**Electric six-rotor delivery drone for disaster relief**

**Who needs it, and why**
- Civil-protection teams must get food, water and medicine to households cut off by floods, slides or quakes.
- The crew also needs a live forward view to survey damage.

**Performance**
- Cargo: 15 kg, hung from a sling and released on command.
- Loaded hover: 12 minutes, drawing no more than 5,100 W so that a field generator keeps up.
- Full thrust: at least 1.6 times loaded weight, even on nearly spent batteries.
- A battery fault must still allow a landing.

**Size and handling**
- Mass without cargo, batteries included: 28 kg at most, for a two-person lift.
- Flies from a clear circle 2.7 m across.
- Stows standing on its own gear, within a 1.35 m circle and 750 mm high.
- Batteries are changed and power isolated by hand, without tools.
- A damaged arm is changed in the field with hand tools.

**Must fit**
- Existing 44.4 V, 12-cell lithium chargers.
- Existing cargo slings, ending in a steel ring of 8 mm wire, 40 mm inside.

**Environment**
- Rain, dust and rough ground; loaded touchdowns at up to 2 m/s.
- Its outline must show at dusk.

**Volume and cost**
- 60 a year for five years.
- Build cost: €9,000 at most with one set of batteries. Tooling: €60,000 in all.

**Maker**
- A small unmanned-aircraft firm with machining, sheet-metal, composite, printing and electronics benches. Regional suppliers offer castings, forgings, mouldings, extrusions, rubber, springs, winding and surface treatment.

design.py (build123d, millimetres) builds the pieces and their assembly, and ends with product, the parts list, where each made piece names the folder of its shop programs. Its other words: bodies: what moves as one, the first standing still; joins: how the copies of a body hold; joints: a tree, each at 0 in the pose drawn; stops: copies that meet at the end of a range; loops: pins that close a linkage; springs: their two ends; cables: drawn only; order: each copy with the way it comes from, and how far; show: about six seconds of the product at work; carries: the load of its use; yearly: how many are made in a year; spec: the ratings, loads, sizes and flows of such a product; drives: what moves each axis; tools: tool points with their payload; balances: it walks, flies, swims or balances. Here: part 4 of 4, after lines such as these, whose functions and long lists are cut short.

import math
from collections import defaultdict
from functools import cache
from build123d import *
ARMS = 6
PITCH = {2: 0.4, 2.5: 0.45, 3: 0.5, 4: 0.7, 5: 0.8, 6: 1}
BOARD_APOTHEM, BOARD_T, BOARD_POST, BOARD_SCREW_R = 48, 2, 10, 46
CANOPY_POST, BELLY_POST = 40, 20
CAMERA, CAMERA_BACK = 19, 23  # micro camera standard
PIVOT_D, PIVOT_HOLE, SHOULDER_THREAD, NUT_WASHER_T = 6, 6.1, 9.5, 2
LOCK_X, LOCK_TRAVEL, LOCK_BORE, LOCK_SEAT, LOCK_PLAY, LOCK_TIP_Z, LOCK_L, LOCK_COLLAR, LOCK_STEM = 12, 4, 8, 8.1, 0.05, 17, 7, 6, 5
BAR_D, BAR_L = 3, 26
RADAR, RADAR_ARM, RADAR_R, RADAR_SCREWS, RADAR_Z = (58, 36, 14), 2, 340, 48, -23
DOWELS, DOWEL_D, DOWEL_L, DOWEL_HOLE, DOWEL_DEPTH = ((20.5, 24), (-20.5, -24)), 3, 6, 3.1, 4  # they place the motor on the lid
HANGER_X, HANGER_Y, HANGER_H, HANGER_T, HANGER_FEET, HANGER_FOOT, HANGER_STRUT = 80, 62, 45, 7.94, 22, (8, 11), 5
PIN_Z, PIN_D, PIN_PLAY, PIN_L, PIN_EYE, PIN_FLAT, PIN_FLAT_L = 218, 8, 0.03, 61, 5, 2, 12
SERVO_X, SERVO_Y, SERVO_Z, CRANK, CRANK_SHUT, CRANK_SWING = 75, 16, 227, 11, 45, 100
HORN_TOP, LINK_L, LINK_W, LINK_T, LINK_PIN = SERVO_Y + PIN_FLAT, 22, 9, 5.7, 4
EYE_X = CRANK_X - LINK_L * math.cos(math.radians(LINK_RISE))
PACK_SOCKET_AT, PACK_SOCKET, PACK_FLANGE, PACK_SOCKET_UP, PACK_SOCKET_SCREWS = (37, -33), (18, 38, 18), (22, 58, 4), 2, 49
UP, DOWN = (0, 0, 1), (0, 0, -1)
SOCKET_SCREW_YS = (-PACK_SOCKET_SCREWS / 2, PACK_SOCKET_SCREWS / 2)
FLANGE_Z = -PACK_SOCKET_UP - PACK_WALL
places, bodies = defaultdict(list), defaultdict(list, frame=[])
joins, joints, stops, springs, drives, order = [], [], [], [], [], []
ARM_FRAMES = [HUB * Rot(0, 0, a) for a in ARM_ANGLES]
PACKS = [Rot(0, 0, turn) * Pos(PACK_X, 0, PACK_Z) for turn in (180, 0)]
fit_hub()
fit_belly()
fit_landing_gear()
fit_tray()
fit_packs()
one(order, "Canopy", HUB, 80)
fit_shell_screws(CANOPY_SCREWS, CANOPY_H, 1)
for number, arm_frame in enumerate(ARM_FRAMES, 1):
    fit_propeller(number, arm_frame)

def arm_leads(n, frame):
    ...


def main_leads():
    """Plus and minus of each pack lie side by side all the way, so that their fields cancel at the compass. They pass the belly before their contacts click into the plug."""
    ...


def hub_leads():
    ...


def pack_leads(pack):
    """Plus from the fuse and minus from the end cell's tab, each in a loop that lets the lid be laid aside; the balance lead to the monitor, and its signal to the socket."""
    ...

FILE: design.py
# =============================================================== Product
ALLOY, SHEET_ALLOY, STAINLESS = "aluminium 6061-T6", "aluminium 5052-H32", "stainless steel 303"
BLACK, CARBON, NYLON_BLACK, FOAM = "#1c1c1e anodised aluminium", "#2b2b2d anodised aluminium", "black plastic", "black foam"
MADE = [(ALLOY, BLACK, "Lower plate, Upper plate, Deck, Arm clamp, Leg block, Fixed hinge, Moving hinge, Pod clamp, Pod housing, Pod lid, Motor base, Bell, Blade carrier, Blade bridge, Hanger, Release fork"),
        ("aluminium 7075-T6", CARBON, "Leg, Skid"),
        (ALLOY, CARBON, "Stub tube, Outer tube, Tray"), (ALLOY, "anodised aluminium", "Light holder, Payload plate, Tray stay"), (ALLOY, "aluminium", "Bearing spacer"),
        (SHEET_ALLOY, "#3a3c3a anodised aluminium", "Pack bay"), (STAINLESS, "stainless steel", "Shaft, Shaft spacer, Retainer, Blade sleeve, Release pin"),
        (STAINLESS, "#3c3c3e stainless steel", "Lock pin, Lock barrel"), ("stainless steel 304", "stainless steel", "Lock spring"), ("PC", "#34363a plastic", "Long panel, Short panel"),
        ("mild steel S235", "black paint", "Rotor ring"), ("ASA", "white plastic", "Canopy, Belly"), ("acrylic", "#f2e640 plastic", "Light lens"), ("acetal (POM)", NYLON_BLACK, "Blade disc"),
        ("PA6-GF30", "#303234 plastic", "Ccw blade, Cw blade"),
        ("PA12", NYLON_BLACK, "Collar, Camera bracket, Radar mount, Tee, Tray clamp, Release link, Servo mount, Pack handle"), ("PC-ABS V0", "#a4a6a3 plastic", "Pack case, Pack lid"),
        ("foam", FOAM, "Pad, Tube bung, Skid sleeve, Floor pad, Liner, Rear liner, Cell pad"), ("foam", "white foam", "End gasket, Flank gasket"), ("FR4", "green", "Power board, Light board")]

def thread(male, d, start, end):
    return {"male": male, "d": d, "pitch": PITCH[d], "from": list(start), "to": list(end)}


def unit(name, material, finish, grams, *threads, **words):
    return {"bought": name, "material": material, "finish": finish, "grams": grams, **({"threads": list(threads)} if threads else {}), **words}


def standoff(d, flats, length, grams):
    ends = [thread(False, d, (0, 0, 0), (0, 0, length))] if length < 16 else [thread(False, d, (0, 0, 0), (0, 0, 8)), thread(False, d, (0, 0, length), (0, 0, length - 8))]
    return unit(f"aluminium frame pillar M{d} x {length}, tapped at both ends, {flats} across flats", "aluminium", "anodised aluminium", grams, *ends)


def shoulder_screw(d, length, grams):
    m, neck, end = {6: (5, 2.4, SHOULDER_THREAD), 4: (3, 1.5, 7)}[d]
    return unit(f"shoulder screw {d} x {length}, M{m}, {'ISO 7379, ' * (d == 6)}12.9", "alloy steel 12.9", "blackened steel", grams, thread(True, m, (0, 0, -neck), (0, 0, -end)))


MOTOR_KIT = "frameless brushless outrunner motor 7720, 36 slots, 40 poles, 100 KV, 44.4 V 1300 W"
SERVO_UNIT, STRAP_UNIT = "hobby servo standard 65 g, digital, 270 deg, 3.2 N m, with aluminium horn", "webbing strap 20 x 220 with a cam buckle at each end"
pieces = {name: {"folder": name.lower().replace(" ", "_"), "material": material, "finish": finish} for material, finish, names in MADE for name in names.split(", ")}
for kind, standard in (("Cap screw ", "ISO4762 "), ("Button screw ", "ISO7380 "), ("Set screw ", "ISO4026 "), ("Tapping screw ", "TAPPING "), ("Washer ", "ISO7089 "), ("Lock nut ", "ISO10511 ")):
    pieces.update({name: {"bought": name.replace(kind, standard), "finish": "stainless steel"} for name in places if name.startswith(kind)})
pieces.update({
    "Stator": unit(MOTOR_KIT, "electrical steel and copper", "copper", 330),
    "Magnets": unit(MOTOR_KIT, "neodymium", "nickel", 62),
    "Bearing outer ring": {"bought": "BEARING 6901"},
    "Bearing inner ring": {"bought": "BEARING 6901"},
    "Circlip": unit("bore circlip DIN 472 24 x 1.2, groove 25.2 x 1.3", "spring steel", "blackened spring steel", 1.4, flexible=True),
    "Speed controller": unit("potted field-oriented speed controller, 12S 80 A, PWM and CAN, 12 V lamp output", "epoxy", NYLON_BLACK, 75),
    "Flight controller": unit("flight controller with gyros, accelerometers and barometer, 5 V 2.5 W", "ABS", "dark grey plastic", 60),
    "Satellite receiver": unit("satellite receiver with compass, 5 V 0.5 W", "ABS", NYLON_BLACK, 32),
    "Radio": unit("command and video radio, 12 V 3 W", "ABS", "dark grey plastic", 36),
    "Aerial": unit("self-adhesive 2.4 GHz dipole aerial with coaxial lead", "FR4", NYLON_BLACK, 4),
    "Camera": unit("micro camera 19 mm, 1080p, 12 V 1 W", "ABS", NYLON_BLACK, 12, *[thread(False, 2, (s * CAMERA / 2, 0, 0), (s * (CAMERA / 2 - 4), 0, 0)) for s in (1, -1)]),
    "Ground radar": unit("radar altimeter 24 GHz, 5 V 1 W", "ABS", NYLON_BLACK, 40, *[thread(False, 3, (s * RADAR_SCREWS / 2, 0, 0), (s * RADAR_SCREWS / 2, 0, 6)) for s in (1, -1)]),
    "Arm socket": unit("XT60PW keyed board socket, 60 A", "PA6", "yellow plastic", 4),
    "Arm fuse": unit("surface-mount fuse 80 A, 75 V DC", "ceramic and copper", "white plastic", 2),
    "Arm plug": unit("XT60 keyed plug, 60 A", "PA6", "yellow plastic", 4),
    "Servo case": unit(SERVO_UNIT, "pa6, glass-filled", NYLON_BLACK, 64),
    "Servo output": unit(SERVO_UNIT, "aluminium", BLACK, 5, thread(False, 3, (CRANK, 0, HORN_TOP), (CRANK, 0, HORN_TOP - 5.5))),
    "Servo regulator": unit("potted step-down regulator, 12S to 7.4 V 8 A, short-circuit proof", "epoxy", NYLON_BLACK, 30),
    "Release bush": unit("wrapped composite bush 8 x 10 x 10", "mild steel strip with sintered bronze and PTFE lining", "tin-plated steel", 2.1),
    "Cells": unit("lithium polymer pouch cells 12S1P, 44.4 V 14 Ah, 15 C", "lithium polymer", "#3a3a3c plastic", 3200),
    "Pack monitor": unit("12S battery protection, balance and monitor board with thermistor, isolated CAN", "FR4", "green plastic", 25),
    "Fuse": unit("MIDI strip fuse 58 V 200 A", "PA6 and tinned copper", "violet plastic", 5),
    "Pack socket": unit("keyed two-pole battery socket with flange, 8 mm contacts, 200 A, with two signal contacts", "PA6", NYLON_BLACK, 32,
                        *[thread(False, 3, (0, y, FLANGE_Z), (0, y, FLANGE_Z - PACK_FLANGE[2])) for y in SOCKET_SCREW_YS]),
    "Main plug": unit("keyed latching two-pole anti-spark battery plug, right-angle, shrouded 8 mm contacts, 200 A, with two signal contacts", "PA6", NYLON_BLACK, 48),
    "Strap": unit("webbing strap 20 x 600", "polyester webbing", "black fabric", 12, flexible=True),
    "Lid strap": unit(STRAP_UNIT, "polyester webbing", "black fabric", 5, flexible=True),
    "Buckle": unit(STRAP_UNIT, "acetal", "#3a3a3c plastic", 4),
    "Grommet": unit("rubber grommet for a 30 mm hole, 30 x 24, 2 mm panel", "rubber", "black rubber", 4.2, flexible=True),
    "Small grommet": unit("rubber grommet for a 12 mm hole, 12 x 8, 2.5 mm panel", "rubber", "black rubber", 0.8, flexible=True),
    "Tray grommet": unit("rubber grommet for a 10 mm hole, 10 x 7, 3 mm panel", "rubber", "black rubber", 0.5, flexible=True),
    "Sealing washer": unit("silicone sealing washer 3 x 6 x 1", "silicone", "white rubber", 0.03),
    "Lead bush": unit("silicone sealing bush with collar for three 3.5 mm leads, 12 mm hole, 12 long", "silicone", "black rubber", 1.5),
    "Way bush": unit("silicone cable bush with collar, 20 mm hole, 11 long", "silicone", "black rubber", 1.1),
    "P-clip": unit("nylon P-clip 7 mm, 10 wide, M4, black", "pa6", NYLON_BLACK, 0.7, flexible=True),
    "Nut washer": unit("thick washer DIN 7349 5.3 x 15 x 2", "stainless steel", "stainless steel", 2.4),
    "Spring stack": unit("disc spring DIN 2093 C, 16 x 8.2 x 0.4, 154 N, two in series", "stainless spring steel", "stainless steel", 0.9, flexible=True),
    "Skid plug": unit("ribbed rubber end plug for 7/8 inch tube", "rubber", "black rubber", 2.6),
    "Lock bar": {"bought": f"ISO2338 {BAR_D}x{BAR_L}", "finish": "blackened steel"},
    "Dowel": {"bought": f"ISO2338 {DOWEL_D}x{DOWEL_L}", "finish": "stainless steel"},
    "Rivet": unit("blind rivet 4 x 8, dome, aluminium, grip 3 to 5", "aluminium AlMg3.5", "aluminium", 0.7, set=True),
    "Insert": {"bought": "INSERT M3x4"},
    "Friction washer": unit("polyurethane rubber washer 6.4 x 15 x 2, 80 Shore A", "rubber", "black rubber", 0.35),
    "Fold pivot": shoulder_screw(6, 30, 10.4), "Link pivot": shoulder_screw(4, 6, 1.7),
    "Canopy post": standoff(3, 5.5, CANOPY_POST, 2.6), "Belly post": standoff(3, 5.5, BELLY_POST, 1.2), "Board post": standoff(3, 5.5, BOARD_POST, 0.5), "Payload post": standoff(4, 7, HANGER_H, 4.7),
})


def all_arms(joint, value):
    return {joint.format(n): value for n in range(1, ARMS + 1)}


product = {
    "name": "Heavy-lift delivery hexacopter",
    "yearly": 60,
    "pieces": pieces,
    "bodies": bodies,
    "joins": joins,
    "joints": joints,
    "stops": stops,
    "springs": springs,
    "loops": [{"between": ["link", "release pin"], "at": [EYE_X, -PIN_FLAT, PIN_Z], "axis": [0, -1, 0]}],
    "drives": drives,
    "tools": [{"on": "Release pin-1", "at": [0, 0, PIN_Z], "payload_kg": 15}],
    "balances": True,
    # Rails. 44.4 V: two 12S 14 Ah packs in parallel, each with a 200 A fuse, a keyed 200 A plug and a pair of 6 AWG leads to the power board.
    #   Each gives 58 A in loaded hover and 170 A for seconds; either one alone holds the hover, for a landing.
    #   The monitors balance the cells and report voltage and heat to charger and flight controller, by the plugs' signal contacts; they never cut the current in flight.
    # 12 V (0.4 A used of 2) and 5 V (0.8 A used of 3): fused converters on the power board, by two leads to the flight controller's power ports.
    # 7.4 V 8 A, for the release servo alone (4 A at stall): a regulator on the payload plate, behind a 2 A fuse of its own on the power board.
    #   The board's three outlets can't be swapped: JST XH for 5 V, PH for 12 V and VH for the regulator's 44.4 V feed.
    # Each rotor: 80 A fuse and XT60 socket on the power board, two 10 AWG leads (56 A peak) to its 80 A controller, three 14 AWG phase leads to the stator; PWM and CAN from the flight controller.
    #   No encoder or brake: the controller reads the angle from the windings and slows the rotor electrically. Tip light: 12 V 60 mA from that controller.
    # From the flight controller: receiver (5 V, CAN), radio and camera (12 V), ground radar (5 V, CAN), and the pulse for the release servo.
    # Stop: the radio's kill command and the arming logic stop all six controllers; pulling the two main plugs cuts every rail.
    "cables": [c for n, frame in enumerate(ARM_FRAMES, 1) for c in arm_leads(n, frame)] + main_leads() + hub_leads() + [c for pack in PACKS for c in pack_leads(pack)],
    "order": order,
    "show": [{"light": True, "move": all_arms("rotor {}", 1080), "seconds": 2, "steady": True},
             {"move": {**all_arms("rotor {}", 1800), "release": CRANK_SWING}, "seconds": 1.3, "steady": True},
             {"move": {**all_arms("blade {}a", 90), **all_arms("blade {}b", -90), **all_arms("lock {}", LOCK_TRAVEL), "release": 0}, "seconds": 1.3},
             {"move": all_arms("fold {}", 90), "seconds": 1.6}],
    "carries": [{"on": ["Release pin-1"], "newtons": 150}],
    "spec": {"grams": 24000,  # an estimate: about 39 kg at take-off less 15 kg of cargo
             "volts": 44.4, "watts": 5100, "run_hours": 0.2,  # in loaded hover
             "loads": [{"on": f"Blade carrier-{n}", "newtons": 134, "way": list(UP)} for n in range(1, ARMS + 1)]},  # full thrust: twice the take-off weight in all
}
